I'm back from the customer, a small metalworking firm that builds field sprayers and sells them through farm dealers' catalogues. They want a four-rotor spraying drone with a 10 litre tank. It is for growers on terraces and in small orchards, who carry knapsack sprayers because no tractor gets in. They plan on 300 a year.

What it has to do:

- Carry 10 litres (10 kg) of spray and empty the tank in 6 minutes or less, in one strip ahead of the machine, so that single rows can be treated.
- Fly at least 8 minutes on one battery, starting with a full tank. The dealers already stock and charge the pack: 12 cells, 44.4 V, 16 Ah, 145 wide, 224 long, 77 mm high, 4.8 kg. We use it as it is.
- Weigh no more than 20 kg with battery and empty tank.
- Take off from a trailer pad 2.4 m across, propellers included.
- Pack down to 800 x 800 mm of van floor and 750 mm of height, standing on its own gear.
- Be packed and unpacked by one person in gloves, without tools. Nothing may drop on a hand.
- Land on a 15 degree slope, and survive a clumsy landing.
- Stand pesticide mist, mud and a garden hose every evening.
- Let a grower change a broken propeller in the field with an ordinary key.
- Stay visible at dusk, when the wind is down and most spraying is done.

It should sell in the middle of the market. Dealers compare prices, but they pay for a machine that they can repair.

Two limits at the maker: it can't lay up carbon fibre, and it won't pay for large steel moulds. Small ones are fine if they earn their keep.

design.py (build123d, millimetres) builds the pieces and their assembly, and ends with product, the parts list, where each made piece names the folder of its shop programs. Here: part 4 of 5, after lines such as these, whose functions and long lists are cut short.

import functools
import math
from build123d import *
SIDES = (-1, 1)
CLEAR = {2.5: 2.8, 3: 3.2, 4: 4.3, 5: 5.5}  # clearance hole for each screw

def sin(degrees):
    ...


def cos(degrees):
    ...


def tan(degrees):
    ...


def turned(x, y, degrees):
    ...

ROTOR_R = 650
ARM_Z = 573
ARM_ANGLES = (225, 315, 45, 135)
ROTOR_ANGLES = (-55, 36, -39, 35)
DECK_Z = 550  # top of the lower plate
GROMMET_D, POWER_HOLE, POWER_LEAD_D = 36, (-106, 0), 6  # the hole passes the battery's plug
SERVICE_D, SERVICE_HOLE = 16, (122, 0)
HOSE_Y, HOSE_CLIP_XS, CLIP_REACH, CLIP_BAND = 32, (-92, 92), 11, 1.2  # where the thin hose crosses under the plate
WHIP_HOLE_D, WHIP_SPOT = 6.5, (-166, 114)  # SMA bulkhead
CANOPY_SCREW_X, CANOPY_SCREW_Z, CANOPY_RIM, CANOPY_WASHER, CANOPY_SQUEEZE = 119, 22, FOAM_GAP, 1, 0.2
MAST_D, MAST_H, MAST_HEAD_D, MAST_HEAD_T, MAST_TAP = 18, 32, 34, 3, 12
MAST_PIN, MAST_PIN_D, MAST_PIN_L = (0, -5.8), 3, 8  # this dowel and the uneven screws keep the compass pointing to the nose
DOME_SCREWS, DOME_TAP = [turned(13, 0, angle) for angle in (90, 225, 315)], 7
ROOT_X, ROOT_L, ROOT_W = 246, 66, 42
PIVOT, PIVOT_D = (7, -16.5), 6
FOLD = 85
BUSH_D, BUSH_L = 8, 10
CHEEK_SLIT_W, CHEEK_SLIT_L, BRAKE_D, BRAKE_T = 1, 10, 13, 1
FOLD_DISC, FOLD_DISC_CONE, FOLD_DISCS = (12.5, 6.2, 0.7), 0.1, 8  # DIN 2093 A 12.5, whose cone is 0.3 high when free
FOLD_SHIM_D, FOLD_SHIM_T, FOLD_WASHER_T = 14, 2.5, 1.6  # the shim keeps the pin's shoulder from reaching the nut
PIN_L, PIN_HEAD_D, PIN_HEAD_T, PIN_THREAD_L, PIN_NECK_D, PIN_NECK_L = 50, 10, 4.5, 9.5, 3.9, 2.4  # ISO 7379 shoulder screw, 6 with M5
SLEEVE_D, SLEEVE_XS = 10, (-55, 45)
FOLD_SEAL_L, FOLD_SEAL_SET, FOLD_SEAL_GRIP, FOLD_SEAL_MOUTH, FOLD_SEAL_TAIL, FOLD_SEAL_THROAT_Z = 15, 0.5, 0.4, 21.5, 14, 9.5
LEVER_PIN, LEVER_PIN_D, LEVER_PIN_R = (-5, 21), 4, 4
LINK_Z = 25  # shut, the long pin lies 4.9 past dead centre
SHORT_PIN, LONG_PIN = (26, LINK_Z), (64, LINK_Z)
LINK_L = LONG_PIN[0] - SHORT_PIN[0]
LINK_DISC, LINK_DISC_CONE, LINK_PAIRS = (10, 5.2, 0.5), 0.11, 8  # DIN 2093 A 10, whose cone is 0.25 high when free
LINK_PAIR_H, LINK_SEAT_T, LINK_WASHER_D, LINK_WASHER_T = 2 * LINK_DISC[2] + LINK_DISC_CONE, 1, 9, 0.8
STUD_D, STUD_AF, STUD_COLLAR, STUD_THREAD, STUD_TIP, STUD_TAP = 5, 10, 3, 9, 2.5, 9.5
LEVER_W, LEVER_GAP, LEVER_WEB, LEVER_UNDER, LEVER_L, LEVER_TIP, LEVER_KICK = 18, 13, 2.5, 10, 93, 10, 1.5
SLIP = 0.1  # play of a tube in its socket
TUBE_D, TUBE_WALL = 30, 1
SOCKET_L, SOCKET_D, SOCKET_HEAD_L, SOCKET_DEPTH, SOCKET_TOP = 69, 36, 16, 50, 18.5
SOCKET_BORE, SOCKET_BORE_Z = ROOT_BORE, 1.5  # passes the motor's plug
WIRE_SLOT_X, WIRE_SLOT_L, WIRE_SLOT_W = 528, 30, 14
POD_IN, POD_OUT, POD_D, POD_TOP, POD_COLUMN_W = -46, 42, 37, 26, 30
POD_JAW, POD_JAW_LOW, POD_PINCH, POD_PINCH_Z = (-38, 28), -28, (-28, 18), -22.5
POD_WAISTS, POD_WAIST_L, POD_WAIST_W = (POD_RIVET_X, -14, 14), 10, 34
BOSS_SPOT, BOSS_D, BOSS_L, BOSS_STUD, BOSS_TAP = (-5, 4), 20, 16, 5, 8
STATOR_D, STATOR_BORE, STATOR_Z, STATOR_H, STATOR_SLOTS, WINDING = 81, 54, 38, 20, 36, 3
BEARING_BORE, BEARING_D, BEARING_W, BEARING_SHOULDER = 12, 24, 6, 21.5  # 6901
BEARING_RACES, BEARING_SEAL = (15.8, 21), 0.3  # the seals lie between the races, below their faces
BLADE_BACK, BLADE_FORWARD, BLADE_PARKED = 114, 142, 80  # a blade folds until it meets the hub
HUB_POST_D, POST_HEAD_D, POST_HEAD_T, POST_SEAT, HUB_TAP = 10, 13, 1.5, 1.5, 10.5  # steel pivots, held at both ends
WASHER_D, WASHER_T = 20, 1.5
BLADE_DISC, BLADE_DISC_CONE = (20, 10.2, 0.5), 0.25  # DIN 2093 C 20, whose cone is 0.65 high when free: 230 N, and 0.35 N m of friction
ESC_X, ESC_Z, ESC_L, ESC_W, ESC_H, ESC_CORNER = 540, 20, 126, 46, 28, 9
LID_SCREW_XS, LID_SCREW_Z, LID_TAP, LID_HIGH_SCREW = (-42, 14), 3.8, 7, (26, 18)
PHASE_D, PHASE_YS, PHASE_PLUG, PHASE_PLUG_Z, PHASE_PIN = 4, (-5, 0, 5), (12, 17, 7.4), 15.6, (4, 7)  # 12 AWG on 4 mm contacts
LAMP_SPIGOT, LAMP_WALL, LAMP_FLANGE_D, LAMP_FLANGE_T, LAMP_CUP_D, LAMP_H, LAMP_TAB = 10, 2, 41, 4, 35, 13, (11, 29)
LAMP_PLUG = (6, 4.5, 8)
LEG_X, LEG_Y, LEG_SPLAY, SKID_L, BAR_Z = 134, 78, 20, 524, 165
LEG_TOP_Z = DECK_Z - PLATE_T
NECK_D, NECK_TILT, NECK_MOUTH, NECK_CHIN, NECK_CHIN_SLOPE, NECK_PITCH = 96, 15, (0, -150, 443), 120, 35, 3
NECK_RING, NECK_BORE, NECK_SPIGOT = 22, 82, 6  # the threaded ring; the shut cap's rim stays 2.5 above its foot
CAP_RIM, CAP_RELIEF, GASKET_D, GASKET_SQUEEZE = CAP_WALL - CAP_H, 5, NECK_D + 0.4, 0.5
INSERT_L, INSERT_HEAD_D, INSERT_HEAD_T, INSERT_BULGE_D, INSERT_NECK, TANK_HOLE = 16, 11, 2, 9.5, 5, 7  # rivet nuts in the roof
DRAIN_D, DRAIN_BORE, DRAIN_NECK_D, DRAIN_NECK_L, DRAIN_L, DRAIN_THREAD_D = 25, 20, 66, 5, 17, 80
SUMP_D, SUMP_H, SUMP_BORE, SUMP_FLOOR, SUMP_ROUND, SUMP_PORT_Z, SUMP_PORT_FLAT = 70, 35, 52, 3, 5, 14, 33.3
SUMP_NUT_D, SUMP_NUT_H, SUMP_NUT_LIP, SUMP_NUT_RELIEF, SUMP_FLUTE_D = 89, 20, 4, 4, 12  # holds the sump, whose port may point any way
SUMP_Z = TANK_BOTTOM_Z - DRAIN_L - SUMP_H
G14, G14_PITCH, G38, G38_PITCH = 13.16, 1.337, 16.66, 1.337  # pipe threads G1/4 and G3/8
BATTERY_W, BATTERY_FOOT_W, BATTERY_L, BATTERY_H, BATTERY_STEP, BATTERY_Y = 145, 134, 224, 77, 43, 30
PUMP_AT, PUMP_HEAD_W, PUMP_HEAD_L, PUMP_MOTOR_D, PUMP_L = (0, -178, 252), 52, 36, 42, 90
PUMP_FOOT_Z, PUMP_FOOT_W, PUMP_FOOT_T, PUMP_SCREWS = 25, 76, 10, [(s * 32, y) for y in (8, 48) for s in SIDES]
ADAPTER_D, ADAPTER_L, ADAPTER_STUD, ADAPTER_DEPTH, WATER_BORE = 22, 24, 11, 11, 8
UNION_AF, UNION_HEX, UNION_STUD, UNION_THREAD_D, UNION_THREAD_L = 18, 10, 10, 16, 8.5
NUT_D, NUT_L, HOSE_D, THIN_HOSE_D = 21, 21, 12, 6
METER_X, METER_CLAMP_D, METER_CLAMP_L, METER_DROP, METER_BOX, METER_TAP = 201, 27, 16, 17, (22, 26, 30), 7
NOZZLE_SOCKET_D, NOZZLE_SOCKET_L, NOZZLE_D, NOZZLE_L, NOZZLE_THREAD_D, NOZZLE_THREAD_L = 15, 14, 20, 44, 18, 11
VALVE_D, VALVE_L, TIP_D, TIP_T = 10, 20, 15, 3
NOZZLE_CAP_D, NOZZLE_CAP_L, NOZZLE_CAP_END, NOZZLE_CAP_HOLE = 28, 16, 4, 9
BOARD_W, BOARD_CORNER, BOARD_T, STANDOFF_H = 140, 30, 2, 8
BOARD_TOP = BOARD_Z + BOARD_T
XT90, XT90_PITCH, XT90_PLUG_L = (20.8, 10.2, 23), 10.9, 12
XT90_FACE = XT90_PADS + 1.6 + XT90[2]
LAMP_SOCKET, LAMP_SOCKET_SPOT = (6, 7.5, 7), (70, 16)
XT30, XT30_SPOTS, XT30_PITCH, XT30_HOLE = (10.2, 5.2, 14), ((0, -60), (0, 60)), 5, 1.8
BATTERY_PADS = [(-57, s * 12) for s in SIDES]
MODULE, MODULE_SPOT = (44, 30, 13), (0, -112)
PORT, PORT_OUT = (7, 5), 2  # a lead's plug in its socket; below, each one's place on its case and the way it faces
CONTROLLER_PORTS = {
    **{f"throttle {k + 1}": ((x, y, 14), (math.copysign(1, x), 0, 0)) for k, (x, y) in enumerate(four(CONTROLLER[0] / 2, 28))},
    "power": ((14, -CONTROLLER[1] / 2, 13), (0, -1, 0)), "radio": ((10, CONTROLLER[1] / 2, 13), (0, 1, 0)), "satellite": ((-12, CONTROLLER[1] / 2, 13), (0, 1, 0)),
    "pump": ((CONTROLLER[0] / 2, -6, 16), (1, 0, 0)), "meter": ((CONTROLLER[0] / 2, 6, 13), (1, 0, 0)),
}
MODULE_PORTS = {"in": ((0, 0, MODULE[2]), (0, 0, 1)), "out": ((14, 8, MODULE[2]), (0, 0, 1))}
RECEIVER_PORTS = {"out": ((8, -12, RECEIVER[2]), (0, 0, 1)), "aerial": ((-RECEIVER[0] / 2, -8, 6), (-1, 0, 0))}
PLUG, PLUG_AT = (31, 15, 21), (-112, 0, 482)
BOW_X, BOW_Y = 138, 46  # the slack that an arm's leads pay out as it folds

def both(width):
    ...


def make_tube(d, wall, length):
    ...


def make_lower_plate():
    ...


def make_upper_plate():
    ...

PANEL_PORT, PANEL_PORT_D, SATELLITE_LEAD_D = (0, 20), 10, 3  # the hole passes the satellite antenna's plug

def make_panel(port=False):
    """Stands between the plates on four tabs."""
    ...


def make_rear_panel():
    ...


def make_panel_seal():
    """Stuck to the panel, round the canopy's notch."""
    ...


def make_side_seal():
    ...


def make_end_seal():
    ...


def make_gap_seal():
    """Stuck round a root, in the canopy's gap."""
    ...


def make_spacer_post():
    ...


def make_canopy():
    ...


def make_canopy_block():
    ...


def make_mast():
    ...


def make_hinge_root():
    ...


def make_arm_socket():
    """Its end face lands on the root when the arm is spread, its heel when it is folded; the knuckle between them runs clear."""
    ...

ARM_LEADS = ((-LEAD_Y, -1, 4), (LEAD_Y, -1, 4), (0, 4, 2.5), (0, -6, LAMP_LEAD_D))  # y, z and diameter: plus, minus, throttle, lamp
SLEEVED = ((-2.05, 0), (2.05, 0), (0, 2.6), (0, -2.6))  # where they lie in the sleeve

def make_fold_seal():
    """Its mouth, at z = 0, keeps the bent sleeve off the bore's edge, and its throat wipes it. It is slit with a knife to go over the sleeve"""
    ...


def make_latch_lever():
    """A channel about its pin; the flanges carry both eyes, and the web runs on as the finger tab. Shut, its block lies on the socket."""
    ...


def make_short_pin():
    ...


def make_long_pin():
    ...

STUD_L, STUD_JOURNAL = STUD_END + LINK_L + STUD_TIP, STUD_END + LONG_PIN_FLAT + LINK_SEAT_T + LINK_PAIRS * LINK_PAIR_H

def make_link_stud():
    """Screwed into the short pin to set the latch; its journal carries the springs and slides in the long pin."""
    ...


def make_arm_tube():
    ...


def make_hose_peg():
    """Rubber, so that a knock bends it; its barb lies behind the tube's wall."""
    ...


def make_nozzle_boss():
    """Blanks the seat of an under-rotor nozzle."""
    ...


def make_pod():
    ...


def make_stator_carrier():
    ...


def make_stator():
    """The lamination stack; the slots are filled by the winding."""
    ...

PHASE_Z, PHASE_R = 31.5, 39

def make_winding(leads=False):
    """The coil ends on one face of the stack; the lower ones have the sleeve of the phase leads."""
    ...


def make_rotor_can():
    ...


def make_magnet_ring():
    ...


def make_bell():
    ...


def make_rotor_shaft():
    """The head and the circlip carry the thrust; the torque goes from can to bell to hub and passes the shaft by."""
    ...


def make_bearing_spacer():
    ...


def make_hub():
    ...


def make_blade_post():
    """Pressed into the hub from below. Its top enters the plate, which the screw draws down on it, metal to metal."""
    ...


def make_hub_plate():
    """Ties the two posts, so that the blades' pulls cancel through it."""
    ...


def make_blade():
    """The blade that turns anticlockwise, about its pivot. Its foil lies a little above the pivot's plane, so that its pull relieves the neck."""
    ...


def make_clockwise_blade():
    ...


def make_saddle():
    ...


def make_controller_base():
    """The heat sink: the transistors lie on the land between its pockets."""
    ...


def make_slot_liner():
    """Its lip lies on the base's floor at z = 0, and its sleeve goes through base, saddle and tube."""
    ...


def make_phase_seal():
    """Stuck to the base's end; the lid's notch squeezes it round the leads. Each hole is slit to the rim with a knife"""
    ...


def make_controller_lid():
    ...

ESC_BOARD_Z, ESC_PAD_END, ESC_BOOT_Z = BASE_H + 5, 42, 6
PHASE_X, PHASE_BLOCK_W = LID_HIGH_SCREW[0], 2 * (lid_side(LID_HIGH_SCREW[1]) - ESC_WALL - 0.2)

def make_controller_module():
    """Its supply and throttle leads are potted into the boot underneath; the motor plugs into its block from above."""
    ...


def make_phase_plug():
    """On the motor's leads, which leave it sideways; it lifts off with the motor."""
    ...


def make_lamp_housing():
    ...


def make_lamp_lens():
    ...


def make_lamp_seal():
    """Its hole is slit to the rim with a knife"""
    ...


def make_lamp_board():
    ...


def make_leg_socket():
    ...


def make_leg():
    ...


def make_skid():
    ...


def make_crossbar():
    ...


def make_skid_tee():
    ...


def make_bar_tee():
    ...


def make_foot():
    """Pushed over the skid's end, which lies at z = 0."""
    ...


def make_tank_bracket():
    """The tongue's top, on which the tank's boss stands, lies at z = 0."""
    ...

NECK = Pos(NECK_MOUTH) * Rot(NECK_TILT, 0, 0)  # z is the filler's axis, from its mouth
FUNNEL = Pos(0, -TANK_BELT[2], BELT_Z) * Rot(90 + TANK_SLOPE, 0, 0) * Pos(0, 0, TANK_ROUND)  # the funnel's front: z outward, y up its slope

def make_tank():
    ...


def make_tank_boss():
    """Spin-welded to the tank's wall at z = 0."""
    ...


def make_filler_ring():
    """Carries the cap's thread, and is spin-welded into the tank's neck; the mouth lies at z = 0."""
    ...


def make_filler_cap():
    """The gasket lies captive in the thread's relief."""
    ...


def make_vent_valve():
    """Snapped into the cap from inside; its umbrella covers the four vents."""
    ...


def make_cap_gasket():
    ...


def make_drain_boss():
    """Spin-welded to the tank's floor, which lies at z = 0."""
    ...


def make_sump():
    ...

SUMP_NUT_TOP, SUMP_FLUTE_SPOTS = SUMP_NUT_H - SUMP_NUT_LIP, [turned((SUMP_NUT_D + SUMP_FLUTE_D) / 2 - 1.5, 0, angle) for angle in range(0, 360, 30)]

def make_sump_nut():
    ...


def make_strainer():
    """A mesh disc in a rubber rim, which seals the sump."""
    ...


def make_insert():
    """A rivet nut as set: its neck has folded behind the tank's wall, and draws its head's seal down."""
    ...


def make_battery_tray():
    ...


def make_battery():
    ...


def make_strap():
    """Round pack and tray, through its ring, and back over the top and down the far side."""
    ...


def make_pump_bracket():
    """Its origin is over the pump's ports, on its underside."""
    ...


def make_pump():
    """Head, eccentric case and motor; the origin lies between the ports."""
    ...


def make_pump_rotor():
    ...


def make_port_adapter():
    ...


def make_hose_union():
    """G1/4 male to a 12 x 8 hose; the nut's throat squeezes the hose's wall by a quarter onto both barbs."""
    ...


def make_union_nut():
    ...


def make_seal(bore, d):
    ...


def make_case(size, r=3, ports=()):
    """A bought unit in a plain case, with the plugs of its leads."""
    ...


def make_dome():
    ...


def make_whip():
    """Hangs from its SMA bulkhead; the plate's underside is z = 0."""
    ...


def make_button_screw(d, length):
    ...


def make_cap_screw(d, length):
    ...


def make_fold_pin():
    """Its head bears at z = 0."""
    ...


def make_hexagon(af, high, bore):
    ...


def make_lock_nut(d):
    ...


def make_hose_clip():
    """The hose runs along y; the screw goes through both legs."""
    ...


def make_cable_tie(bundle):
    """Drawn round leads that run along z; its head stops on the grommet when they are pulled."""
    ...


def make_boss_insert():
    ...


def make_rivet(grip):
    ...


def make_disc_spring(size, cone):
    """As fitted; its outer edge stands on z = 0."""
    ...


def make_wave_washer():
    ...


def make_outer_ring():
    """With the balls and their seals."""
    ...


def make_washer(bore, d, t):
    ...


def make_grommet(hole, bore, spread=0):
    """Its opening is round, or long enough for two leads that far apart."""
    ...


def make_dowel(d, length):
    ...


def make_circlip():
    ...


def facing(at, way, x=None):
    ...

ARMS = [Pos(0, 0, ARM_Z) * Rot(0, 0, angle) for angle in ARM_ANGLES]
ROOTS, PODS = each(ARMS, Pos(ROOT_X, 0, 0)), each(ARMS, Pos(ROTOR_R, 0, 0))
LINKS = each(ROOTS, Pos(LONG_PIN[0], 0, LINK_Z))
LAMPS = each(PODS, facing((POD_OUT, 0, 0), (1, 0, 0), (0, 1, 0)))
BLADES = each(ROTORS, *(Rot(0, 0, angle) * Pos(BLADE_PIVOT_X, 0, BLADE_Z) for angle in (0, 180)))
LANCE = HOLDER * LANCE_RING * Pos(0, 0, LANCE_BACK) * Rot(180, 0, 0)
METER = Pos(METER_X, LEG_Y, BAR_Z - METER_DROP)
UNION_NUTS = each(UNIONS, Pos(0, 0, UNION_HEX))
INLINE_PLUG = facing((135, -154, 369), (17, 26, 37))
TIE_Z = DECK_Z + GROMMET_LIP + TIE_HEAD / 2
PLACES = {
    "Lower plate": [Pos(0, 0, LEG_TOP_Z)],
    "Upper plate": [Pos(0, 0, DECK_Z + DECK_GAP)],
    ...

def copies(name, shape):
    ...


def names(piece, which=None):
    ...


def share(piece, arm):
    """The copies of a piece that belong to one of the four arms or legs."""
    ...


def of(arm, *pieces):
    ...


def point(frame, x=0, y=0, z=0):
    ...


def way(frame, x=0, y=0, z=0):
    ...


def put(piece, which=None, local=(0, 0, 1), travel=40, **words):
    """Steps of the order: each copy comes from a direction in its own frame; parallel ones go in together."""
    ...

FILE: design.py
def together(*steps):
    """Parts of one unit, which come the way of the first."""
    return [{**steps[0][0], "put": [name for step in steps for name in step[0]["put"]]}]


def built_aside(name, steps, direction, travel):
    return [{"group": name, "steps": steps}, {"put": [f"@{name}"], "from": direction, "travel": travel}]


def thread(male, d, pitch, start, end):
    return {"male": male, "d": d, "pitch": pitch, "from": list(start), "to": list(end)}


def axial(male, d, pitch, z0, z1):
    return thread(male, d, pitch, (0, 0, z0), (0, 0, z1))


def made(name, material, finish, **words):
    return {name: {"folder": name.lower().replace(" ", "_"), "material": material, "finish": finish, **words}}


def unit(name, sold_as, material, finish, grams, **words):
    return {name: {"bought": sold_as, "material": material, "finish": finish, "grams": grams, **words}}


def standard(sold_as, finish, *pieces):
    return {name: {"bought": sold_as, "finish": finish} for name in pieces}


def cable(d, finish, *corners):
    """A lead or hose through corners (body, point), each rounded to a little over three diameters."""
    bodies, points = [c[0] for c in corners], [Vector(c[1]) for c in corners]
    ways = [(b - a).normalized() for a, b in zip(points, points[1:])]
    through = [(bodies[0], points[0], ways[0])]
    for body, at, before, after in zip(bodies[1:], points[1:], ways, ways[1:]):
        back = 3.3 * d * tan(before.get_angle(after) / 2)
        through += [(body, at - before * back, before), (body, at + after * back, after)] if back > 0.2 else [(body, at, after)]
    through.append((bodies[-1], points[-1], ways[-1]))
    return {"d": d, "finish": finish, "through": [[body, [round(v, 2) for v in at], [round(v, 4) for v in heading]] for body, at, heading in through]}


def fixed(*points):
    return [("frame", p) for p in points]


def port(piece, name, out=0):
    """A point that far before a unit's plug."""
    at, faces = {"Flight controller": CONTROLLER_PORTS, "Power module": MODULE_PORTS, "Receiver": RECEIVER_PORTS}[piece][name]
    return point(PLACES[piece][0] * facing(at, faces), z=PORT_OUT + out)


def arm_cables(k):
    arm, body, board = ARMS[k], f"arm {k + 1}", BOARD_TOP - ARM_Z
    inside = lambda *points: [("frame", point(arm, *p)) for p in points]
    outside = lambda *points: [(body, point(arm, *p)) for p in points]
    bow = BOW_Y if k % 2 else -BOW_Y
    near, far = (ROOT_X + x for x in SLEEVE_XS)
    throat = FOLD_SEAL_SET + FOLD_SEAL_THROAT_Z
    sleeved = lambda y, z: inside((near, y, z), (ROOT_X - throat + 2, y, z)) + outside((ROOT_X + throat - 2, y, z + SOCKET_BORE_Z), (far, y, z + SOCKET_BORE_Z))

    def fold(lead):
        (y, z, _), (close_y, close_z) = ARM_LEADS[lead], SLEEVED[lead]
        return inside((BOW_X, bow + y, z + 10), (ROOT_X - ROOT_L - 6, close_y, close_z)) + sleeved(close_y, close_z)[1:] + outside((far + 30, y, z))

    rise = lambda y, z: outside((WIRE_SLOT_X, y, z), (WIRE_SLOT_X, y, ESC_Z + ESC_BOOT_Z))
    plug, level = XT90_FACE + XT90_PLUG_L, board + XT90[1] / 2
    *supply, throttle, lamp = ARM_LEADS
    leads = [cable(SLEEVE_D, "black plastic", *sleeved(0, 0))]
    for lead, ((y, z, d), pole, colour) in enumerate(zip(supply, both(XT90_PITCH), ("red", "black"))):
        leads.append(cable(d, f"{colour} silicone", *inside((plug, pole, level), (plug + 10, pole, level)), *fold(lead), *rise(y, z)))
    y, z, d = throttle
    leads.append(cable(d, "white plastic", *fixed(*(port("Flight controller", f"throttle {k + 1}", out) for out in (0, 10))), *inside((100, 0, 8)), *fold(2), *rise(y, z)))
    y, z, d = lamp
    leads.append(cable(d, "black plastic", *inside((*LAMP_SOCKET_SPOT, board + LAMP_SOCKET[2]), (*LAMP_SOCKET_SPOT, 4), (102, LAMP_SOCKET_SPOT[1], 4)), *fold(3),
                       *outside((ROTOR_R - 40, y, z), (ROTOR_R, 0, 0), (ROTOR_R + POD_OUT + LAMP_FLANGE_T - LAMP_PLUG[2], 0, 0))))
    start, top = ESC_X + PHASE_X + PHASE_PLUG[0] / 2, ESC_Z + PHASE_PLUG_Z + PHASE_PLUG[2] / 2
    return leads + [cable(PHASE_D, "black silicone", *outside((start, y, top), (start + 8, y, top), (start + 22, y, PHASE_Z), (ROTOR_R - PHASE_R, y, PHASE_Z))) for y in PHASE_YS]


def body_cables():
    px, py, pz = PLUG_AT
    top, gx, controller = BOARD_TOP + XT30[2], SERVICE_HOLE[0], functools.partial(port, "Flight controller")
    deck = controller("power")[2]
    over = lambda at, z: (*at[:2], z)
    clipped, leads = LEG_TOP_Z - CLIP_BAND - THIN_HOSE_D / 2, []
    for (x, y), s, colour in zip(BATTERY_PADS, SIDES, ("black", "red")):
        pole = s * PLUG[0] / 4
        leads.append(cable(POWER_LEAD_D, f"{colour} silicone", *fixed((-BATTERY_FOOT_W / 2, pole, 440), (px, pole, 440), (px, pole, pz - PLUG[2]))))
        leads.append(cable(POWER_LEAD_D, f"{colour} silicone", *fixed((px, pole, pz + PLUG[2]), (px, pole, 512), (POWER_HOLE[0], s * 3.1, 536), (POWER_HOLE[0], s * 3.1, 584), (x, y, 584), (x, y, BOARD_TOP))))
    return leads + [
        cable(3, "red plastic", *fixed((*XT30_SPOTS[0], top), (*XT30_SPOTS[0], 586), (*MODULE_SPOT, 586), port("Power module", "in"))),
        cable(2.5, "black plastic", *fixed(port("Power module", "out"), over(port("Power module", "out"), deck), controller("power"))),
        cable(2.5, "white plastic", *fixed(port("Receiver", "out"), over(port("Receiver", "out"), deck), controller("radio", 12), controller("radio"))),
        cable(2, "black plastic", *fixed(port("Receiver", "aerial"), (-118, 96, 556), (-150, 96, 570), (*WHIP_SPOT, 570), (*WHIP_SPOT, LEG_TOP_Z + 9))),
        cable(SATELLITE_LEAD_D, "black plastic", *fixed((0, 180, DECK_Z + MAST_H), (0, 180, DECK_Z + PANEL_PORT[1]), (0, 120, DECK_Z + PANEL_PORT[1]), controller("satellite", 42), controller("satellite"))),
        cable(4, "black rubber", *fixed((*XT30_SPOTS[1], top), (*XT30_SPOTS[1], 589), (60, 40, 589), (88, -2.5, 584), (gx, -2.5, 584), (gx, -2.5, TIE_Z), (gx, -2.5, 520), (112, -25, 470), (150, -30, 462), (152, -96, 458), point(INLINE_PLUG, z=66), point(INLINE_PLUG, z=48))),
        cable(2, "grey plastic", *fixed(controller("pump"), (gx + 3, 1.5, controller("pump")[2]), (gx + 3, 1.5, 520), (112, -20, 475), (152, -26, 467), (152, -97, 463), point(INLINE_PLUG, x=3, z=66), point(INLINE_PLUG, x=3, z=48))),
        cable(5, "black rubber", *fixed(point(INLINE_PLUG), point(INLINE_PLUG, z=-14), (76, -172, 344), (12, -188, 325), (-14, -187, 298), (-14, -187, PUMP_AT[2] + PUMP_FOOT_Z - 1))),
        cable(3, "grey plastic", *fixed(point(METER, 0, -METER_BOX[1] / 2, -10), point(METER, 0, -35, -10), (135, 20, 200), (190, 15, 280), (186, 8, 385), (gx - 2, 2.2, 490), (gx - 2, 2.2, controller("meter")[2]), controller("meter"))),
        cable(HOSE_D, "clear", *fixed(point(UNION_NUTS[2], z=NUT_L), (-94, 0, SUMP_Z + SUMP_PORT_Z), (-116, -12, 230), (-176, -176, 224), (-112, *PUMP_AT[1:]), point(UNION_NUTS[0], z=NUT_L))),
        cable(HOSE_D, "clear", *fixed(point(UNION_NUTS[1], z=NUT_L), (150, *PUMP_AT[1:]), (142, -50, 196), point(METER, -96, 0, -METER_BOX[2] / 2), point(METER, -METER_BOX[0] / 2 - 6, 0, -METER_BOX[2] / 2))),
        cable(THIN_HOSE_D, "clear", *fixed(point(METER, METER_BOX[0] / 2 + 6, 0, -METER_BOX[2] / 2), point(METER, 47, 0, -METER_BOX[2] / 2), (252, 48, 170), (192, 35, 380), (150, 25, 445), (140, HOSE_Y, clipped), (-150, HOSE_Y, clipped),
                                           (-182, 22, 440), point(LANCE, z=-62), point(LANCE, z=-20))),
    ]


def blade_name(k):
    """Blades are counted two to a rotor; rotors 1 and 3 turn anticlockwise."""
    return ("Clockwise blade" if k // 2 % 2 else "Anticlockwise blade"), k // 4 * 2 + k % 2


def gear_order():
    steps = put("Crossbar") + put("Meter clamp", travel=90) + put("Bar tee", local=(cos(LEG_SPLAY), 0, -sin(LEG_SPLAY))) + put("Bar bolt") + put("Bar nut", travel=10) + put("Leg", travel=200)
    steps += put("Skid tee", local=(-1, 0, 0), travel=50) + put("Skid", travel=420) + put("Foot") + put("Run rivet", travel=10) + put("Branch rivet", travel=10)
    return steps + put("Lance holder", travel=260) + put("Tank bracket", travel=230) + put("Leg socket", travel=50) + put("Leg bolt") + put("Leg nut", travel=10) + put("Collar screw", travel=15) + put("Flowmeter", local=(0, 0, -1))


def body_order():
    steps = put("Lower plate") + put("Leg socket screw", travel=12) + put("Hinge root") + put("Root screw", range(16), travel=12) + put("Spacer post") + put("Post screw", range(8), travel=10)
    steps += put("Canopy block") + put("Block screw", travel=10) + put("Front panel", local=(0, 1, 0)) + put("Rear panel", local=(0, 1, 0)) + put("Panel seal", travel=10)
    steps += put("Side seal") + [{"put": names("End seal"), "from": [0, 0, 1], "travel": 10}] + put("Gap seal", local=(0, 1, 0), travel=50)
    steps += put("Hose clip", travel=10) + put("Clip screw", travel=12) + put("Clip nut", travel=10) + put("Grommet") + put("Service grommet") + put("Panel grommet", travel=10) + put("Whip antenna", local=(0, 0, -1)) + put("Whip nut") + put("Standoff") + put("Board screw", range(4), travel=8)
    board = put("Power board") + put("Motor socket", local=(0, 1, 0)) + put("Lamp socket") + put("Auxiliary socket")
    steps += built_aside("power board", board, [0, 0, 1], 50) + put("Board screw", range(4, 8), travel=8)
    mast = put("Mast") + put("Mast pin", local=(0, 0, -1), travel=10) + put("Satellite antenna") + put("Dome screw", travel=10)
    return steps + put("Damping pad") + put("Flight controller") + put("Power module") + put("Receiver") + built_aside("mast", mast, [0, 0, 1], 20) + put("Mast screw", travel=12)


def arm_order(k):
    mine = lambda piece, *how, **words: put(piece, share(piece, k), *how, **words)
    down, out = (0, 0, -1), (1, 0, 0)
    rotor = mine("Rotor can") + mine("Magnet ring", down) + mine("Bell") + mine("Rotor shaft", travel=50) + mine("Wave washer", down)
    motor = mine("Stator carrier") + together(put("Outer ring", [2 * k], down), put("Inner ring", [2 * k])) + mine("Bearing spacer") + together(put("Outer ring", [2 * k + 1]), put("Inner ring", [2 * k + 1]))
    motor += together(mine("Stator"), mine("Upper winding"), mine("Lower winding")) + built_aside(f"rotor {k + 1}", rotor, [0, 0, 1], 45) + mine("Circlip", down, 12)
    lamp = mine("Lamp housing") + built_aside(f"lamp board {k + 1}", mine("Lamp board") + mine("Lamp plug"), way(LAMPS[k], z=1), 30) + mine("Lamp lens") + mine("Lamp seal", down, 6)
    springs = [{"put": [disc], "from": way(LINKS[k], 1), "travel": 20} for disc in of(k, "Link spring")[::-1] + of(k, "Spring seat")]
    arm = mine("Arm socket") + mine("Fold bush", travel=12) + mine("Friction washer", travel=6) + mine("Socket seal", down, 18) + mine("Short pin", travel=20) + mine("Link stud", down) + springs + mine("Arm tube", out, 60) + mine("Socket rivet", travel=10) + mine("Socket screw", travel=16)
    arm += mine("Saddle", out, 190) + mine("Pod", out, 90) + mine("Pod rivet", travel=10) + mine("Pod screw", travel=16)
    arm += mine("Controller base") + mine("Slot liner") + mine("Base screw", travel=12) + mine("Saddle screw", travel=16) + mine("Speed controller") + mine("Module screw", travel=12) + mine("Phase seal", (0, 1, 0))
    arm += built_aside(f"motor {k + 1}", motor, [0, 0, 1], 20) + mine("Motor screw", travel=50) + mine("Phase plug") + mine("Controller lid") + mine("Lid screw", travel=8)
    arm += built_aside(f"lamp {k + 1}", lamp, way(LAMPS[k], z=1), 20) + mine("Lamp screw", travel=12)
    arm += (put("Hose peg", [k - 2], down) if k > 1 else []) + (put("Nozzle boss", local=down) if k == 0 else [])
    pin = mine("Fold pin") + [step for disc in share("Fold spring", k)[::-1] for step in put("Fold spring", [disc], down, 61)] + mine("Fold shim", down, 61)
    steps = mine("Root seal", down, 30) + built_aside(f"arm {k + 1}", arm, way(ARMS[k], 1), 30) + built_aside(f"fold pin {k + 1}", pin, way(ARMS[k], y=-1), 54) + mine("Fold washer", travel=12) + mine("Fold nut", travel=12)
    steps += [{"group": f"lever {k + 1}", "steps": mine("Latch lever") + mine("Long pin", travel=20)}, {"put": [f"@lever {k + 1}"], "path": [way(LINKS[k], 9), [0, 0, 25]]}]
    return steps + mine("Lever pin", travel=20) + mine("Link washer", travel=6) + mine("Link screw", travel=12) + mine("Motor plug", travel=12)


def propeller_order(k):
    """Built and balanced aside, and screwed to its bell whole."""
    mine = lambda piece, *how, **words: put(piece, share(piece, k), *how, **words)
    (blade, first), washers = blade_name(2 * k), share("Blade washer", k)
    steps = mine("Hub") + mine("Blade post", (0, 0, -1)) + put("Blade washer", washers[::2]) + put(blade, (first, first + 1)) + put("Blade washer", washers[1::2]) + mine("Blade spring", (0, 0, -1))
    return built_aside(f"propeller {k + 1}", steps + mine("Hub plate") + mine("Blade screw", travel=15), [0, 0, 1], 40) + mine("Hub screw", travel=30)


def spray_order():
    down = (0, 0, -1)
    pump = together(put("Pump"), put("Pump rotor")) + put("Pump bracket") + put("Pump screw", travel=14) + put("Adapter seal") + put("Port adapter") + put("Union seal", (0, 1)) + put("Hose union", (0, 1)) + put("Suction nut", [0]) + put("Pressure nut")
    tank = put("Tank") + put("Tank insert", travel=20) + put("Tank boss", travel=10) + put("Boss insert", travel=10) + put("Drain boss", local=down) + put("Filler ring")
    tank += built_aside("pump", pump, way(FUNNEL, z=1), 40) + put("Funnel screw", travel=18) + put("Battery tray") + put("Tray screw", travel=18)
    tank += put("Battery") + [{"put": names("Battery strap"), "in_place": "tied"}]
    lance = put("Lance") + put("Nozzle body") + put("Drip valve") + put("Tip seal") + put("Nozzle tip") + put("Nozzle cap")
    steps = [{"group": "tank", "steps": tank}, {"put": ["@tank"], "path": [[0, 0, 12], [0, -320, 0]]}] + put("Bracket screw", travel=22)
    steps += put("Strainer", local=down) + put("Sump", local=down) + put("Sump nut", local=down) + put("Union seal", [2]) + put("Hose union", [2]) + put("Suction nut", [1])
    steps += put("Lance sleeve", travel=20) + built_aside("lance", lance, way(LANCE, z=1), 50) + put("Lance screw", travel=15) + put("Lance coupling", local=down, travel=22)
    return steps + built_aside("cap", put("Filler cap") + put("Vent valve", local=down) + put("Cap gasket", local=down), way(NECK, z=1), 30) + put("Battery socket", local=(0, 1, 0), travel=10) + put("Battery plug", travel=10) + put("Pump plug", local=(0, 1, 0), travel=5)


def closing_order():
    steps = [{"put": ["Power tie-1", "Service tie-1"], "in_place": "tied"}] + put("Upper plate") + put("Root screw", range(16, 32), travel=12) + put("Post screw", range(8, 16), travel=10) + put("Canopy", travel=80) + put("Canopy washer", travel=10) + put("Canopy screw", travel=10)
    return steps + [step for k in range(4) for step in propeller_order(k)]


LINK_HUMP = math.dist(LEVER_PIN, SHORT_PIN) + LINK_L - math.dist(LEVER_PIN, LONG_PIN)  # what the link's springs give at dead centre, 0.14
DEAD_CENTRE = math.ceil(100 * math.degrees(LINK_HUMP / (LINK_Z - PIVOT[1]))) / 100


def link_swing(fold):
    """How far the link has turned in its lever when the arm has dropped by that angle; shut, it lies past dead centre."""
    def opening(pin):
        a, b, c = math.dist(LEVER_PIN, LONG_PIN), LINK_L, math.dist(LEVER_PIN, pin)
        return math.degrees(math.acos((a * a + b * b - c * c) / (2 * a * b)))

    x, z = turned(SHORT_PIN[0] - PIVOT[0], SHORT_PIN[1] - PIVOT[1], -fold)
    return -math.floor(100 * (opening((PIVOT[0] + x, PIVOT[1] + z)) + opening(SHORT_PIN))) / 100


def parked(k, turns):
    return (ARM_ANGLES[k] + 90 - ROTOR_ANGLES[k]) % 360 + 360 * (-turns - 1 if k % 2 else turns)

def arm_joints(k):
    n, hinge = k + 1, way(ARMS[k], y=1)
    joints = [
        {"name": f"fold {n}", "type": "hinge", "on": "frame", "moves": f"arm {n}", "at": point(ROOTS[k], PIVOT[0], 0, PIVOT[1]), "axis": hinge, "range": [-DEAD_CENTRE, FOLD], "holds_by": of(k, "Latch lever", "Arm socket")},
        {"name": f"lever {n}", "type": "hinge", "on": "frame", "moves": f"lever {n}", "at": point(ROOTS[k], LEVER_PIN[0], 0, LEVER_PIN[1]), "axis": hinge},
        {"name": f"link {n}", "type": "hinge", "on": f"lever {n}", "moves": f"link {n}", "at": point(LINKS[k]), "axis": hinge, "range": [link_swing(FOLD), 0]},
        {"name": f"rotor {n}", "type": "hinge", "on": f"arm {n}", "moves": f"rotor {n}", "at": point(PODS[k], z=STATOR_Z), "axis": [0, 0, 1]},
    ]
    for b, letter in zip((2 * k, 2 * k + 1), "ab"):
        piece, index = blade_name(b)
        joints.append({"name": f"blade {n}{letter}", "type": "hinge", "on": f"rotor {n}", "moves": f"blade {n}{letter}", "at": point(BLADES[b]), "axis": [0, 0, 1],
                       "range": [-BLADE_FORWARD, BLADE_BACK] if k % 2 else [-BLADE_BACK, BLADE_FORWARD], "holds_by": names("Blade washer", [2 * b + 1]) + names(piece, [index])})
    return joints


def arm_bodies(k):
    n = k + 1
    arm = of(k, "Arm socket", "Fold bush", "Friction washer", "Socket seal", "Socket screw", "Socket rivet", "Arm tube", "Pod", "Pod screw", "Pod rivet", "Motor screw", "Stator carrier", "Stator", "Upper winding", "Lower winding", "Outer ring", "Saddle", "Saddle screw",
             "Controller base", "Slot liner", "Base screw", "Speed controller", "Module screw", "Phase plug", "Phase seal", "Controller lid", "Lid screw", "Lamp housing", "Lamp board", "Lamp plug", "Lamp seal", "Lamp lens", "Lamp screw")
    return {
        f"arm {n}": arm + ([f"Hose peg-{k - 1}"] if k > 1 else []) + (["Nozzle boss-1"] if k == 0 else []),
        f"lever {n}": of(k, "Latch lever"),
        f"link {n}": of(k, "Link stud", "Long pin", "Short pin", "Spring seat", "Link spring", "Link washer", "Link screw"),
        f"rotor {n}": of(k, "Bell", "Rotor shaft", "Inner ring", "Bearing spacer", "Wave washer", "Circlip", "Rotor can", "Magnet ring", "Hub", "Hub screw", "Blade post", "Hub plate", "Blade washer", "Blade spring", "Blade screw"),
        **{f"blade {n}{letter}": names(blade_name(b)[0], [blade_name(b)[1]]) for b, letter in zip((2 * k, 2 * k + 1), "ab")},
    }


def arm_joins(k):
    pairs = (("Lever pin", "Hinge root", "press"), ("Fold bush", "Arm socket", "press"), ("Arm socket", "Arm tube", "clamp"), ("Saddle", "Arm tube", "clamp"), ("Pod", "Arm tube", "clamp"),
             ("Outer ring", "Stator carrier", "press"), ("Blade post", "Hub", "press"), ("Stator", "Stator carrier", "glue"), ("Magnet ring", "Rotor can", "glue"), ("Bell", "Rotor can", "glue"),
             ("Rotor shaft", "Bell", "press"), ("Lamp board", "Lamp housing", "glue"), ("Lamp lens", "Lamp housing", "glue"), ("Tank bracket", "Leg", "clamp"),
             ("Circlip", "Rotor shaft", "snap"), ("Skid tee", "Leg", "glue"), ("Bar tee", "Leg", "glue"),
             ("Slot liner", "Controller base", "glue"), ("Phase seal", "Controller base", "glue"), ("Gap seal", "Hinge root", "glue"), ("Lamp plug", "Lamp board", "solder"),
             ("Friction washer", "Arm socket", "glue"), ("Root seal", "Hinge root", "snap"), ("Socket seal", "Arm socket", "snap"), ("Lamp seal", "Lamp housing", "press"),
             ("Motor plug", "Motor socket", "press"), ("Phase plug", "Speed controller", "press"))  # held by their sprung contacts
    return [[a, of(k, other)[0], how] for piece, other, how in pairs for a in of(k, piece)]


def joined(how, other, *pieces):
    return [[name, other, how] for piece in pieces for name in names(piece)]


ALUMINIUM, PROFILE, STAINLESS, NYLON, ACETAL = "aluminium 6061-T6", "aluminium 6063-T6", "stainless steel 420", "PA6-GF30", "acetal (POM)"
DECK, SPRING = "aluminium 7075-T6", "stainless spring steel 301"
BLACK, BLACK_STEEL, STEEL = "black anodised", "blackened stainless steel", "stainless steel"
STATOR_SOLD = "wound outrunner stator 81 x 20, 36 slots, 100 KV, 48 V 80 A"
PUMP_SOLD = "diaphragm pump with brushless motor, driver and built-in bypass valve that opens at 3.5 bar, 48 V 60 W, 5 L/min open flow"
TIE_SOLD = "cable tie 3.6 x 140, nylon, 180 N"
RIVET_SOLD = "blind rivet 3.2 x 6, dome, aluminium, grip 1.5 to 3.5"
NUT_THREAD = [axial(False, UNION_THREAD_D, 1.5, 0, UNION_THREAD_L)]

PIECES = {
    **made("Lower plate", DECK, BLACK), **made("Upper plate", DECK, BLACK), **made("Front panel", ALUMINIUM, BLACK), **made("Rear panel", ALUMINIUM, BLACK),
    **made("Spacer post", ALUMINIUM, BLACK), **made("Canopy", "ASA", "#f2bb1d plastic"), **made("Canopy block", ALUMINIUM, BLACK),
    **made("Mast", ALUMINIUM, BLACK), **made("Panel seal", "foam", "black foam"), **made("Side seal", "foam", "black foam"), **made("End seal", "foam", "black foam"), **made("Gap seal", "foam", "black foam"),
    **made("Hinge root", ALUMINIUM, BLACK), **made("Arm socket", ALUMINIUM, BLACK), **made("Latch lever", ALUMINIUM, BLACK), **made("Long pin", STAINLESS, STEEL),
    **made("Short pin", STAINLESS, STEEL, threads=[thread(False, 3, 0.5, (3, 0, 0), (-3, 0, 0))]),
    **made("Link stud", STAINLESS, STEEL, threads=[axial(True, 3, 0.5, STUD_L - STUD_THREAD + 1.3, STUD_L)]),
    **made("Arm tube", DECK, BLACK), **made("Slot liner", "PA12", "black plastic"), **made("Phase seal", "rubber EPDM", "black rubber"), **made("Lamp seal", "rubber EPDM", "black rubber"),
    **made("Root seal", "rubber EPDM", "black rubber"), **made("Socket seal", "rubber EPDM", "black rubber", folder="root_seal"),
    **made("Bearing spacer", ALUMINIUM, "aluminium"), **made("Blade post", STAINLESS, STEEL),
    **made("Nozzle boss", ALUMINIUM, BLACK, threads=[axial(True, 3, 0.5, 1.1, BOSS_STUD)]),
    **made("Pod", PROFILE, BLACK, threads=[thread(False, 3, 0.5, (*BOSS_SPOT, POD_JAW_LOW), (*BOSS_SPOT, POD_JAW_LOW + BOSS_TAP - 1))]), **made("Saddle", PROFILE, BLACK),
    **made("Stator carrier", ALUMINIUM, BLACK), **made("Rotor shaft", STAINLESS, STEEL), **made("Bell", ALUMINIUM, "aluminium"), **made("Rotor can", "mild steel S235", "black paint"),
    **made("Hub", ALUMINIUM, BLACK), **made("Hub plate", ALUMINIUM, BLACK), **made("Anticlockwise blade", NYLON, "#c9c9d0 plastic"), **made("Clockwise blade", NYLON, "#c9c9d0 plastic"),
    **made("Controller base", ALUMINIUM, BLACK), **made("Controller lid", "PC-ABS V0", "black plastic"),
    **made("Lamp housing", "PC", "clear"), **made("Lamp lens", "PC", "#45e0a0 plastic"), **made("Lamp board", "FR4", "white"), **made("Power board", "FR4", "black"),
    **made("Leg socket", ALUMINIUM, BLACK), **made("Leg", DECK, BLACK), **made("Skid", DECK, BLACK), **made("Crossbar", DECK, BLACK),
    **made("Skid tee", NYLON, "black plastic"), **made("Bar tee", "PA12", "black plastic"), **made("Foot", "rubber EPDM", "black rubber"), **made("Tank bracket", ALUMINIUM, BLACK),
    **made("Tank", "HDPE", "#e2e2e4 plastic"), **made("Filler ring", "HDPE", "#e2e2e4 plastic", threads=[axial(True, NECK_D, NECK_PITCH, 0, -NECK_RING)]),
    **made("Filler cap", "PP", "#7cc850 plastic", threads=[axial(False, NECK_D, NECK_PITCH, CAP_RIM, -CAP_RELIEF)]), **made("Cap gasket", "rubber EPDM", "black rubber"),
    **made("Drain boss", "HDPE", "#e2e2e4 plastic", threads=[axial(True, DRAIN_THREAD_D, 2, -DRAIN_L, -DRAIN_NECK_L)]),
    **made("Sump", ACETAL, "#b9ab98 plastic", threads=[thread(False, G14, G14_PITCH, (SUMP_PORT_FLAT, 0, SUMP_PORT_Z), (SUMP_BORE / 2, 0, SUMP_PORT_Z))]),
    **made("Sump nut", ACETAL, "#b9ab98 plastic", threads=[axial(False, DRAIN_THREAD_D, 2, SUMP_NUT_TOP, SUMP_NUT_RELIEF)]), **made("Tank boss", "HDPE", "#e2e2e4 plastic"),
    **made("Battery tray", "aluminium 5052-H32", BLACK), **made("Pump bracket", "aluminium 5052-H32", BLACK),
    **made("Port adapter", ACETAL, "#8d8d90 plastic", threads=[axial(True, G38, G38_PITCH, -ADAPTER_STUD, -2), axial(False, G14, G14_PITCH, ADAPTER_L, ADAPTER_L - ADAPTER_DEPTH)]),
    **made("Hose union", "brass C360", "brass", threads=[axial(True, G14, G14_PITCH, -UNION_STUD, -2), axial(True, UNION_THREAD_D, 1.5, UNION_HEX + 2, UNION_HEX + UNION_THREAD_L)]),
    **made("Suction nut", ACETAL, "#8d8d90 plastic", folder="union_nut", threads=NUT_THREAD), **made("Pressure nut", ACETAL, "black plastic", folder="union_nut", threads=NUT_THREAD),
    **made("Meter clamp", ALUMINIUM, BLACK), **made("Lance holder", ALUMINIUM, BLACK), **made("Lance", "stainless steel 304", STEEL),
    **made("Nozzle body", "brass C360", "brass", threads=[axial(True, NOZZLE_THREAD_D, 1.5, NOZZLE_L - NOZZLE_THREAD_L + 2.5, NOZZLE_L)]), **made("Nozzle tip", "brass C360", "brass"),
    **made("Nozzle cap", ACETAL, "#d0201c plastic", threads=[axial(False, NOZZLE_THREAD_D, 1.5, NOZZLE_CAP_END - NOZZLE_CAP_L, -TIP_T)]),
    **unit("Stator", STATOR_SOLD, "electrical steel", "dark steel", 235), **unit("Upper winding", STATOR_SOLD, "copper", "copper", 50), **unit("Lower winding", STATOR_SOLD, "copper", "copper", 52),
    **unit("Magnet ring", "rotor magnet ring 85 x 82 x 20, 42 poles, N42SH", "neodymium", "nickel", 54),
    **unit("Speed controller", "brushless speed controller module, field-oriented, 14S 80 A, potted, with supply and throttle leads and a motor socket", "FR4", "#1d4a2c plastic", 70,
           threads=[thread(False, 2.5, 0.45, (PHASE_X, s * PHASE_BLOCK_W / 2, LID_HIGH_SCREW[1]), (PHASE_X, s * (PHASE_BLOCK_W / 2 - LID_TAP), LID_HIGH_SCREW[1])) for s in SIDES]),
    **unit("Phase plug", "angled three-pole motor plug, 4 mm gold contacts, 60 A, 100 A peak", "PA6", "black plastic", 5),
    **unit("Lamp plug", "JST PH two-pole socket with its plug, 2 A", "PA6", "white plastic", 0.3),
    **unit("Battery", "lithium-polymer pack 12S 44.4 V 16 Ah with protection board and thermistor", "lithium polymer", "#2a2a2c plastic", 4800),
    **unit("Battery strap", "hook-and-loop cinch strap 25 x 650 with a stainless ring", "fabric", "black fabric", 20, flexible=True),
    **unit("Pump", PUMP_SOLD, "PA6-GF30", "black plastic", 310, threads=[thread(False, 4, 0.7, (x, y, PUMP_FOOT_Z), (x, y, PUMP_FOOT_Z - PUMP_FOOT_T)) for x, y in PUMP_SCREWS]
           + [thread(False, G38, G38_PITCH, (s * (PUMP_HEAD_W / 2 + 3), 0, 0), (s * (PUMP_HEAD_W / 2 + 1 - ADAPTER_STUD), 0, 0)) for s in SIDES]),
    **unit("Pump rotor", PUMP_SOLD, "steel", "steel", 75),
    **unit("Flowmeter", "pulse flowmeter 0.2 to 6 L/min, 5 to 24 V, push-in ports for 12 and 6 mm tube", "acetal", "#8d8d90 plastic", 35, threads=[axial(True, 4, 0.7, 0, METER_TAP - 1)]),
    **unit("Strainer", "strainer disc 69 mm, 50 mesh, with EPDM rim", "rubber", "black rubber", 6),
    **unit("Drip valve", "anti-drip check valve cartridge 10 x 20, 0.3 bar", "acetal", "white plastic", 2),
    **unit("Lance coupling", "push-in reducing coupling, 12 to 6 mm tube", "PBT", "black plastic", 9),
    **unit("Tank insert", "closed-end blind rivet nut M5 with sealing head, sheet 2 to 4, stainless", "stainless steel", STEEL, 3, set=True, threads=[axial(False, 5, 0.8, -INSERT_NECK, 1 - INSERT_L)]),
    **unit("Adapter seal", "flat seal G3/8, 16.7 x 22 x 1.5, EPDM", "rubber EPDM", "black rubber", 0.3), **unit("Union seal", "flat seal G1/4, 13.2 x 18 x 1.5, EPDM", "rubber EPDM", "black rubber", 0.2),
    **unit("Tip seal", "nozzle gasket 6 x 15 x 1.5, EPDM", "rubber EPDM", "black rubber", 0.3),
    **unit("Hose peg", "push-in rubber buffer 8 x 12 for a 4 mm hole, 1 mm panel", "rubber EPDM", "black rubber", 0.7),
    **unit("Hose clip", "nylon P-clip 6 mm, 10 wide, M4, black", "PA6", "black plastic", 0.65),
    **unit("Power tie", TIE_SOLD, "PA66", "black plastic", 0.3, flexible=True), **unit("Service tie", TIE_SOLD, "PA66", "black plastic", 0.3, flexible=True),
    **unit("Flight controller", "agricultural flight controller, two IMUs and barometer, 5 V 3 W", "aluminium", "dark grey paint", 87),
    **unit("Power module", "power module 12S to 5 V 3 A with voltage sensing", "aluminium", "black paint", 35),
    **unit("Receiver", "radio receiver with telemetry, 2.4 GHz, 5 V 1 W", "ABS", "black plastic", 20),
    **unit("Satellite antenna", "GNSS antenna with compass, 90 mm, 5 V", "ASA", "#d4d4d8 plastic", 70, threads=[thread(False, 3, 0.5, (x, y, 0), (x, y, DOME_TAP)) for x, y in DOME_SCREWS]),
    **unit("Whip antenna", "whip antenna 2.4 GHz with SMA bulkhead", "TPE", "black plastic", 8, threads=[axial(True, 6.35, 0.706, 0, 9)]),
    **unit("Whip nut", "SMA panel nut 1/4-36", "brass", "gold", 0.5, threads=[axial(False, 6.35, 0.706, 0, 2)]),
    **unit("Damping pad", "self-adhesive damping pad 14 x 14 x 3", "foam", "grey foam", 0.2),
    **unit("Motor socket", "XT90PW board socket, 45 A, 90 A peak", "PA6", "yellow plastic", 9), **unit("Motor plug", "XT90 cable plug, 45 A, 90 A peak", "PA6", "yellow plastic", 7),
    **unit("Lamp socket", "JST XH two-pole socket with its plug, 3 A", "PA6", "white plastic", 0.5), **unit("Auxiliary socket", "XT30 board socket with its plug, 15 A", "PA6", "yellow plastic", 2),
    **unit("Battery socket", "QS10-S anti-spark cable socket, 180 A, 400 A peak", "PA6", "#c0281e plastic", 26), **unit("Battery plug", "QS10-S cable plug, 180 A, 400 A peak", "PA6", "black plastic", 23),
    **unit("Pump plug", "sealed inline connector pair, 4 poles, 5 A", "PA6", "black plastic", 9),
    **unit("Fold bush", "wrapped composite bush 6 x 8 x 10", "mild steel strip with sintered bronze and PTFE lining", "tin-plated steel", 1.65),
    **unit("Fold pin", "shoulder screw 6 x 50, M5, ISO 7379, hardened stainless", STAINLESS, BLACK_STEEL, 14.6, threads=[axial(True, 5, 0.8, -PIN_L - PIN_NECK_L, -PIN_L - PIN_THREAD_L)]),
    **unit("Fold spring", "disc spring DIN 2093 A, 12.5 x 6.2 x 0.7, 660 N, stainless", SPRING, STEEL, 0.51, flexible=True),
    **unit("Fold shim", "spacer ring 6 x 14 x 2.5, hardened stainless", STAINLESS, STEEL, 2.45),
    **unit("Friction washer", "friction washer 6.2 x 13 x 1, phenolic laminate, ground", "phenolic laminate", "#4a3524 plastic", 0.14),
    **unit("Link washer", "large washer ISO7093 M3, 9 x 0.8, stainless", "stainless steel", STEEL, 0.35),
    **unit("Vent valve", "umbrella check valve 12 mm for a 3 mm hole, 2.5 mm wall, FKM, opens at 5 mbar", "rubber FKM", "green rubber", 0.25),
    **unit("Lance sleeve", "rubber sleeve 12 x 15 x 16, EPDM, 60 Shore A", "rubber EPDM", "black rubber", 1.2),
    **unit("Circlip", "shaft circlip DIN 471 12 x 1, groove 11.5 x 1.1", "spring steel", "blackened spring steel", 0.5, flexible=True),
    **unit("Blade washer", "composite thrust washer 10 x 20 x 1.5, PTFE on steel", "mild steel strip with sintered bronze and PTFE lining", "dark steel", 2.7),
    **unit("Blade spring", "disc spring DIN 2093 C, 20 x 10.2 x 0.5, 254 N, stainless", SPRING, STEEL, 0.91, flexible=True),
    **unit("Link spring", "disc spring DIN 2093 A, 10 x 5.2 x 0.5, 325 N, stainless", SPRING, STEEL, 0.22, flexible=True),
    **unit("Wave washer", "wave spring washer 12 x 18 x 0.2, for 12 mm shaft, 25 N", "spring steel", "bright steel", 0.22, flexible=True),
    **unit("Socket rivet", "blind rivet 3.2 x 8, dome, aluminium, grip 3 to 5", "aluminium", BLACK, 0.4, set=True), **unit("Pod rivet", RIVET_SOLD, "aluminium", BLACK, 0.35, set=True),
    **unit("Run rivet", RIVET_SOLD, "aluminium", BLACK, 0.35, set=True), **unit("Branch rivet", RIVET_SOLD, "aluminium", BLACK, 0.33, set=True),
    **unit("Standoff", "hexagon standoff M3 x 8, female-female, 5.5 across flats, brass", "brass", "brass", 1.4, threads=[axial(False, 3, 0.5, 0, STANDOFF_H)]),
    **unit("Grommet", "split cable grommet for a 36 mm hole and two 6 mm leads, 2 mm panel", "rubber", "black rubber", 8),
    **unit("Service grommet", "split cable grommet for a 16 mm hole, 16 x 9.4, 2 mm panel", "rubber", "black rubber", 1.6),
    **unit("Panel grommet", "split cable grommet for a 10 mm hole and a 3 mm lead, 2 mm panel", "rubber", "black rubber", 0.7),
    **unit("Canopy washer", "sealing washer 3 x 7 x 1, silicone", "silicone", "clear", 0.04),
    # Screws in tapped metal take medium thread-locker, which no join names
    **standard("BEARING 6901", "steel", "Outer ring", "Inner ring"), **standard("ISO2338 4x18", STEEL, "Lever pin"), **standard("ISO2338 3x8", STEEL, "Mast pin"), **standard("ISO10511 M3", BLACK_STEEL, "Leg nut", "Bar nut"),
    **standard("ISO10511 M4", STEEL, "Clip nut"), **standard("ISO7380 M4x12", STEEL, "Pump screw"),
    **standard("ISO7380 M2.5x6", STEEL, "Lid screw"), **standard("ISO7380 M3x5", STEEL, "Board screw"), **standard("ISO7380 M3x8", STEEL, "Post screw", "Block screw", "Canopy screw", "Base screw", "Link screw", "Dome screw"),
    **standard("ISO7380 M3x10", STEEL, "Module screw"), **standard("ISO7380 M3x30", BLACK_STEEL, "Leg bolt", "Bar bolt"), **standard("ISO7040 M5", BLACK_STEEL, "Fold nut"), **standard("ISO7089 M6", BLACK_STEEL, "Fold washer"),
    **standard("ISO7380 M4x10", STEEL, "Root screw", "Leg socket screw", "Mast screw", "Clip screw"), **standard("ISO7380 M5x10", BLACK_STEEL, "Blade screw", "Funnel screw"), **standard("ISO7380 M5x16", BLACK_STEEL, "Tray screw"),
    **standard("ISO7380 M5x14", STEEL, "Bracket screw"), **standard("INSERT M5x8", "brass", "Boss insert"), **standard("ISO7089 M5", STEEL, "Spring seat"),
    **standard("ISO4762 M3x10", BLACK_STEEL, "Hub screw"), **standard("ISO4762 M3x14", BLACK_STEEL, "Socket screw", "Saddle screw"), **standard("ISO4762 M4x12", BLACK_STEEL, "Motor screw", "Collar screw", "Lance screw"),
    **standard("ISO4762 M4x14", BLACK_STEEL, "Pod screw"), **standard("ISO7380 M3x6", STEEL, "Lamp screw"),
}
ARM_NUMBERS = (1, 2, 3, 4)

if __name__ == "__main__":
    assembly = Compound(children=[
        *copies("Lower plate", make_lower_plate()),  # Lower plate
        *copies("Upper plate", make_upper_plate()),  # Upper plate
        *copies("Front panel", make_panel()),  # Front panel
        *copies("Rear panel", make_rear_panel()),  # Rear panel
        *copies("Panel seal", make_panel_seal()),  # Panel seal
        *copies("Side seal", make_side_seal()),  # Side seal
        *copies("End seal", make_end_seal()),  # End seal
        *copies("Gap seal", make_gap_seal()),  # Gap seal
        *copies("Spacer post", make_spacer_post()),  # Spacer post
        *copies("Post screw", make_button_screw(3, 8)),  # Post screw
        *copies("Canopy", make_canopy()),  # Canopy
        *copies("Canopy block", make_canopy_block()),  # Canopy block
        *copies("Block screw", make_button_screw(3, 8)),  # Block screw
        *copies("Canopy washer", make_tube(7, 2, CANOPY_WASHER)),  # Canopy washer
        *copies("Canopy screw", make_button_screw(3, 8)),  # Canopy screw
        *copies("Mast", make_mast()),  # Mast
        *copies("Mast screw", make_button_screw(4, 10)),  # Mast screw
        *copies("Mast pin", make_dowel(MAST_PIN_D, MAST_PIN_L)),  # Mast pin
        *copies("Dome screw", make_button_screw(3, 8)),  # Dome screw
        *copies("Satellite antenna", make_dome()),  # Satellite antenna
        *copies("Whip antenna", make_whip()),  # Whip antenna
        *copies("Whip nut", make_hexagon(8, 2, 6.35)),  # Whip nut
        *copies("Grommet", make_grommet(GROMMET_D, POWER_LEAD_D + 0.4, POWER_LEAD_D + 0.2)),  # Grommet
        *copies("Service grommet", make_grommet(SERVICE_D, 9.4)),  # Service grommet
        *copies("Power tie", make_cable_tie(12.4)),  # Power tie
        *copies("Service tie", make_cable_tie(9)),  # Service tie
        *copies("Hose clip", make_hose_clip()),  # Hose clip
        *copies("Clip screw", make_button_screw(4, 10)),  # Clip screw
        *copies("Clip nut", make_lock_nut(4)),  # Clip nut
        *copies("Panel grommet", make_grommet(PANEL_PORT_D, SATELLITE_LEAD_D)),  # Panel grommet
        *copies("Hinge root", make_hinge_root()),  # Hinge root
        *copies("Root seal", make_fold_seal()),  # Root seal
        *copies("Socket seal", make_fold_seal()),  # Socket seal
        *copies("Root screw", make_button_screw(4, 10)),  # Root screw
        *copies("Fold pin", make_fold_pin()),  # Fold pin
        *copies("Fold spring", make_disc_spring(FOLD_DISC, FOLD_DISC_CONE)),  # Fold spring
        *copies("Fold shim", make_washer(PIVOT_D + SLIP, FOLD_SHIM_D, FOLD_SHIM_T)),  # Fold shim
        *copies("Fold washer", make_washer(6.4, 12, FOLD_WASHER_T)),  # Fold washer
        *copies("Fold nut", make_lock_nut(5)),  # Fold nut
        *copies("Lever pin", make_dowel(LEVER_PIN_D, LEVER_W)),  # Lever pin
        *copies("Latch lever", make_latch_lever()),  # Latch lever
        *copies("Long pin", make_long_pin()),  # Long pin
        *copies("Short pin", make_short_pin()),  # Short pin
        *copies("Link stud", make_link_stud()),  # Link stud
        *copies("Link spring", make_disc_spring(LINK_DISC, LINK_DISC_CONE)),  # Link spring
        *copies("Spring seat", make_washer(5.3, 10, LINK_SEAT_T)),  # Spring seat
        *copies("Link washer", make_washer(CLEAR[3], LINK_WASHER_D, LINK_WASHER_T)),  # Link washer
        *copies("Link screw", make_button_screw(3, 8)),  # Link screw
        *copies("Arm socket", make_arm_socket()),  # Arm socket
        *copies("Fold bush", make_washer(PIVOT_D, BUSH_D, BUSH_L)),  # Fold bush
        *copies("Friction washer", make_washer(PIVOT_D + 2 * SLIP, BRAKE_D, BRAKE_T)),  # Friction washer
        *copies("Socket screw", make_cap_screw(3, 14)),  # Socket screw
        *copies("Socket rivet", make_rivet((SOCKET_D - TUBE_D) / 2 + TUBE_WALL)),  # Socket rivet
        *copies("Arm tube", make_arm_tube()),  # Arm tube
        *copies("Hose peg", make_hose_peg()),  # Hose peg
        *copies("Pod", make_pod()),  # Pod
        *copies("Pod screw", make_cap_screw(4, 14)),  # Pod screw
        *copies("Pod rivet", make_rivet((POD_WAIST_W - TUBE_D) / 2 + TUBE_WALL)),  # Pod rivet
        *copies("Nozzle boss", make_nozzle_boss()),  # Nozzle boss
        *copies("Motor screw", make_cap_screw(4, 12)),  # Motor screw
        *copies("Stator carrier", make_stator_carrier()),  # Stator carrier
        *copies("Stator", make_stator()),  # Stator
        *copies("Upper winding", make_winding()),  # Upper winding
        *copies("Lower winding", make_winding(leads=True)),  # Lower winding
        *copies("Outer ring", make_outer_ring()),  # Outer ring
        *copies("Inner ring", make_washer(BEARING_BORE, BEARING_RACES[0], BEARING_W)),  # Inner ring
        *copies("Rotor shaft", make_rotor_shaft()),  # Rotor shaft
        *copies("Bearing spacer", make_bearing_spacer()),  # Bearing spacer
        *copies("Wave washer", make_wave_washer()),  # Wave washer
        *copies("Circlip", make_circlip()),  # Circlip
        *copies("Bell", make_bell()),  # Bell
        *copies("Rotor can", make_rotor_can()),  # Rotor can
        *copies("Magnet ring", make_magnet_ring()),  # Magnet ring
        *copies("Hub", make_hub()),  # Hub
        *copies("Hub screw", make_cap_screw(3, 10)),  # Hub screw
        *copies("Blade post", make_blade_post()),  # Blade post
        *copies("Hub plate", make_hub_plate()),  # Hub plate
        *copies("Blade washer", make_washer(HUB_POST_D, WASHER_D, WASHER_T)),  # Blade washer
        *copies("Blade spring", make_disc_spring(BLADE_DISC, BLADE_DISC_CONE)),  # Blade spring
        *copies("Blade screw", make_button_screw(5, 10)),  # Blade screw
        *copies("Anticlockwise blade", make_blade()),  # Anticlockwise blade
        *copies("Clockwise blade", make_clockwise_blade()),  # Clockwise blade
        *copies("Saddle", make_saddle()),  # Saddle
        *copies("Saddle screw", make_cap_screw(3, 14)),  # Saddle screw
        *copies("Controller base", make_controller_base()),  # Controller base
        *copies("Base screw", make_button_screw(3, 8)),  # Base screw
        *copies("Slot liner", make_slot_liner()),  # Slot liner
        *copies("Speed controller", make_controller_module()),  # Speed controller
        *copies("Module screw", make_button_screw(3, 10)),  # Module screw
        *copies("Phase plug", make_phase_plug()),  # Phase plug
        *copies("Phase seal", make_phase_seal()),  # Phase seal
        *copies("Controller lid", make_controller_lid()),  # Controller lid
        *copies("Lid screw", make_button_screw(2.5, 6)),  # Lid screw
        *copies("Lamp housing", make_lamp_housing()),  # Lamp housing
        *copies("Lamp board", make_lamp_board()),  # Lamp board
        *copies("Lamp plug", make_case(LAMP_PLUG, 0.9)),  # Lamp plug
        *copies("Lamp seal", make_lamp_seal()),  # Lamp seal
        *copies("Lamp lens", make_lamp_lens()),  # Lamp lens
        *copies("Lamp screw", make_button_screw(3, 6)),  # Lamp screw
        *copies("Leg socket", make_leg_socket()),  # Leg socket
        *copies("Leg socket screw", make_button_screw(4, 10)),  # Leg socket screw
        *copies("Leg", make_leg()),  # Leg
        *copies("Leg bolt", make_button_screw(3, 30)),  # Leg bolt
        *copies("Leg nut", make_lock_nut(3)),  # Leg nut
        *copies("Skid", make_skid()),  # Skid
        *copies("Skid tee", make_skid_tee()),  # Skid tee
        *copies("Foot", make_foot()),  # Foot
        *copies("Crossbar", make_crossbar()),  # Crossbar
        *copies("Bar tee", make_bar_tee()),  # Bar tee
        *copies("Bar bolt", make_button_screw(3, 30)),  # Bar bolt
        *copies("Bar nut", make_lock_nut(3)),  # Bar nut
        *copies("Run rivet", make_rivet(3.1)),  # Run rivet
        *copies("Branch rivet", make_rivet(2.8)),  # Branch rivet
        *copies("Tank bracket", make_tank_bracket()),  # Tank bracket
        *copies("Collar screw", make_cap_screw(4, 12)),  # Collar screw
        *copies("Tank", make_tank()),  # Tank
        *copies("Tank insert", make_insert()),  # Tank insert
        *copies("Tank boss", make_tank_boss()),  # Tank boss
        *copies("Boss insert", make_boss_insert()),  # Boss insert
        *copies("Bracket screw", make_button_screw(5, 14)),  # Bracket screw
        *copies("Tray screw", make_button_screw(5, 16)),  # Tray screw
        *copies("Funnel screw", make_button_screw(5, 10)),  # Funnel screw
        *copies("Filler ring", make_filler_ring()),  # Filler ring
        *copies("Filler cap", make_filler_cap()),  # Filler cap
        *copies("Vent valve", make_vent_valve()),  # Vent valve
        *copies("Cap gasket", make_cap_gasket()),  # Cap gasket
        *copies("Drain boss", make_drain_boss()),  # Drain boss
        *copies("Strainer", make_strainer()),  # Strainer
        *copies("Sump", make_sump()),  # Sump
        *copies("Sump nut", make_sump_nut()),  # Sump nut
        *copies("Battery tray", make_battery_tray()),  # Battery tray
        *copies("Battery", make_battery()),  # Battery
        *copies("Battery strap", make_strap()),  # Battery strap
        *copies("Pump bracket", make_pump_bracket()),  # Pump bracket
        *copies("Pump", make_pump()),  # Pump
        *copies("Pump rotor", make_pump_rotor()),  # Pump rotor
        *copies("Pump screw", make_button_screw(4, 12)),  # Pump screw
        *copies("Port adapter", make_port_adapter()),  # Port adapter
        *copies("Adapter seal", make_seal(16.7, ADAPTER_D)),  # Adapter seal
        *copies("Hose union", make_hose_union()),  # Hose union
        *copies("Union seal", make_seal(13.2, UNION_AF)),  # Union seal
        *copies("Suction nut", make_union_nut()),  # Suction nut
        *copies("Pressure nut", make_union_nut()),  # Pressure nut
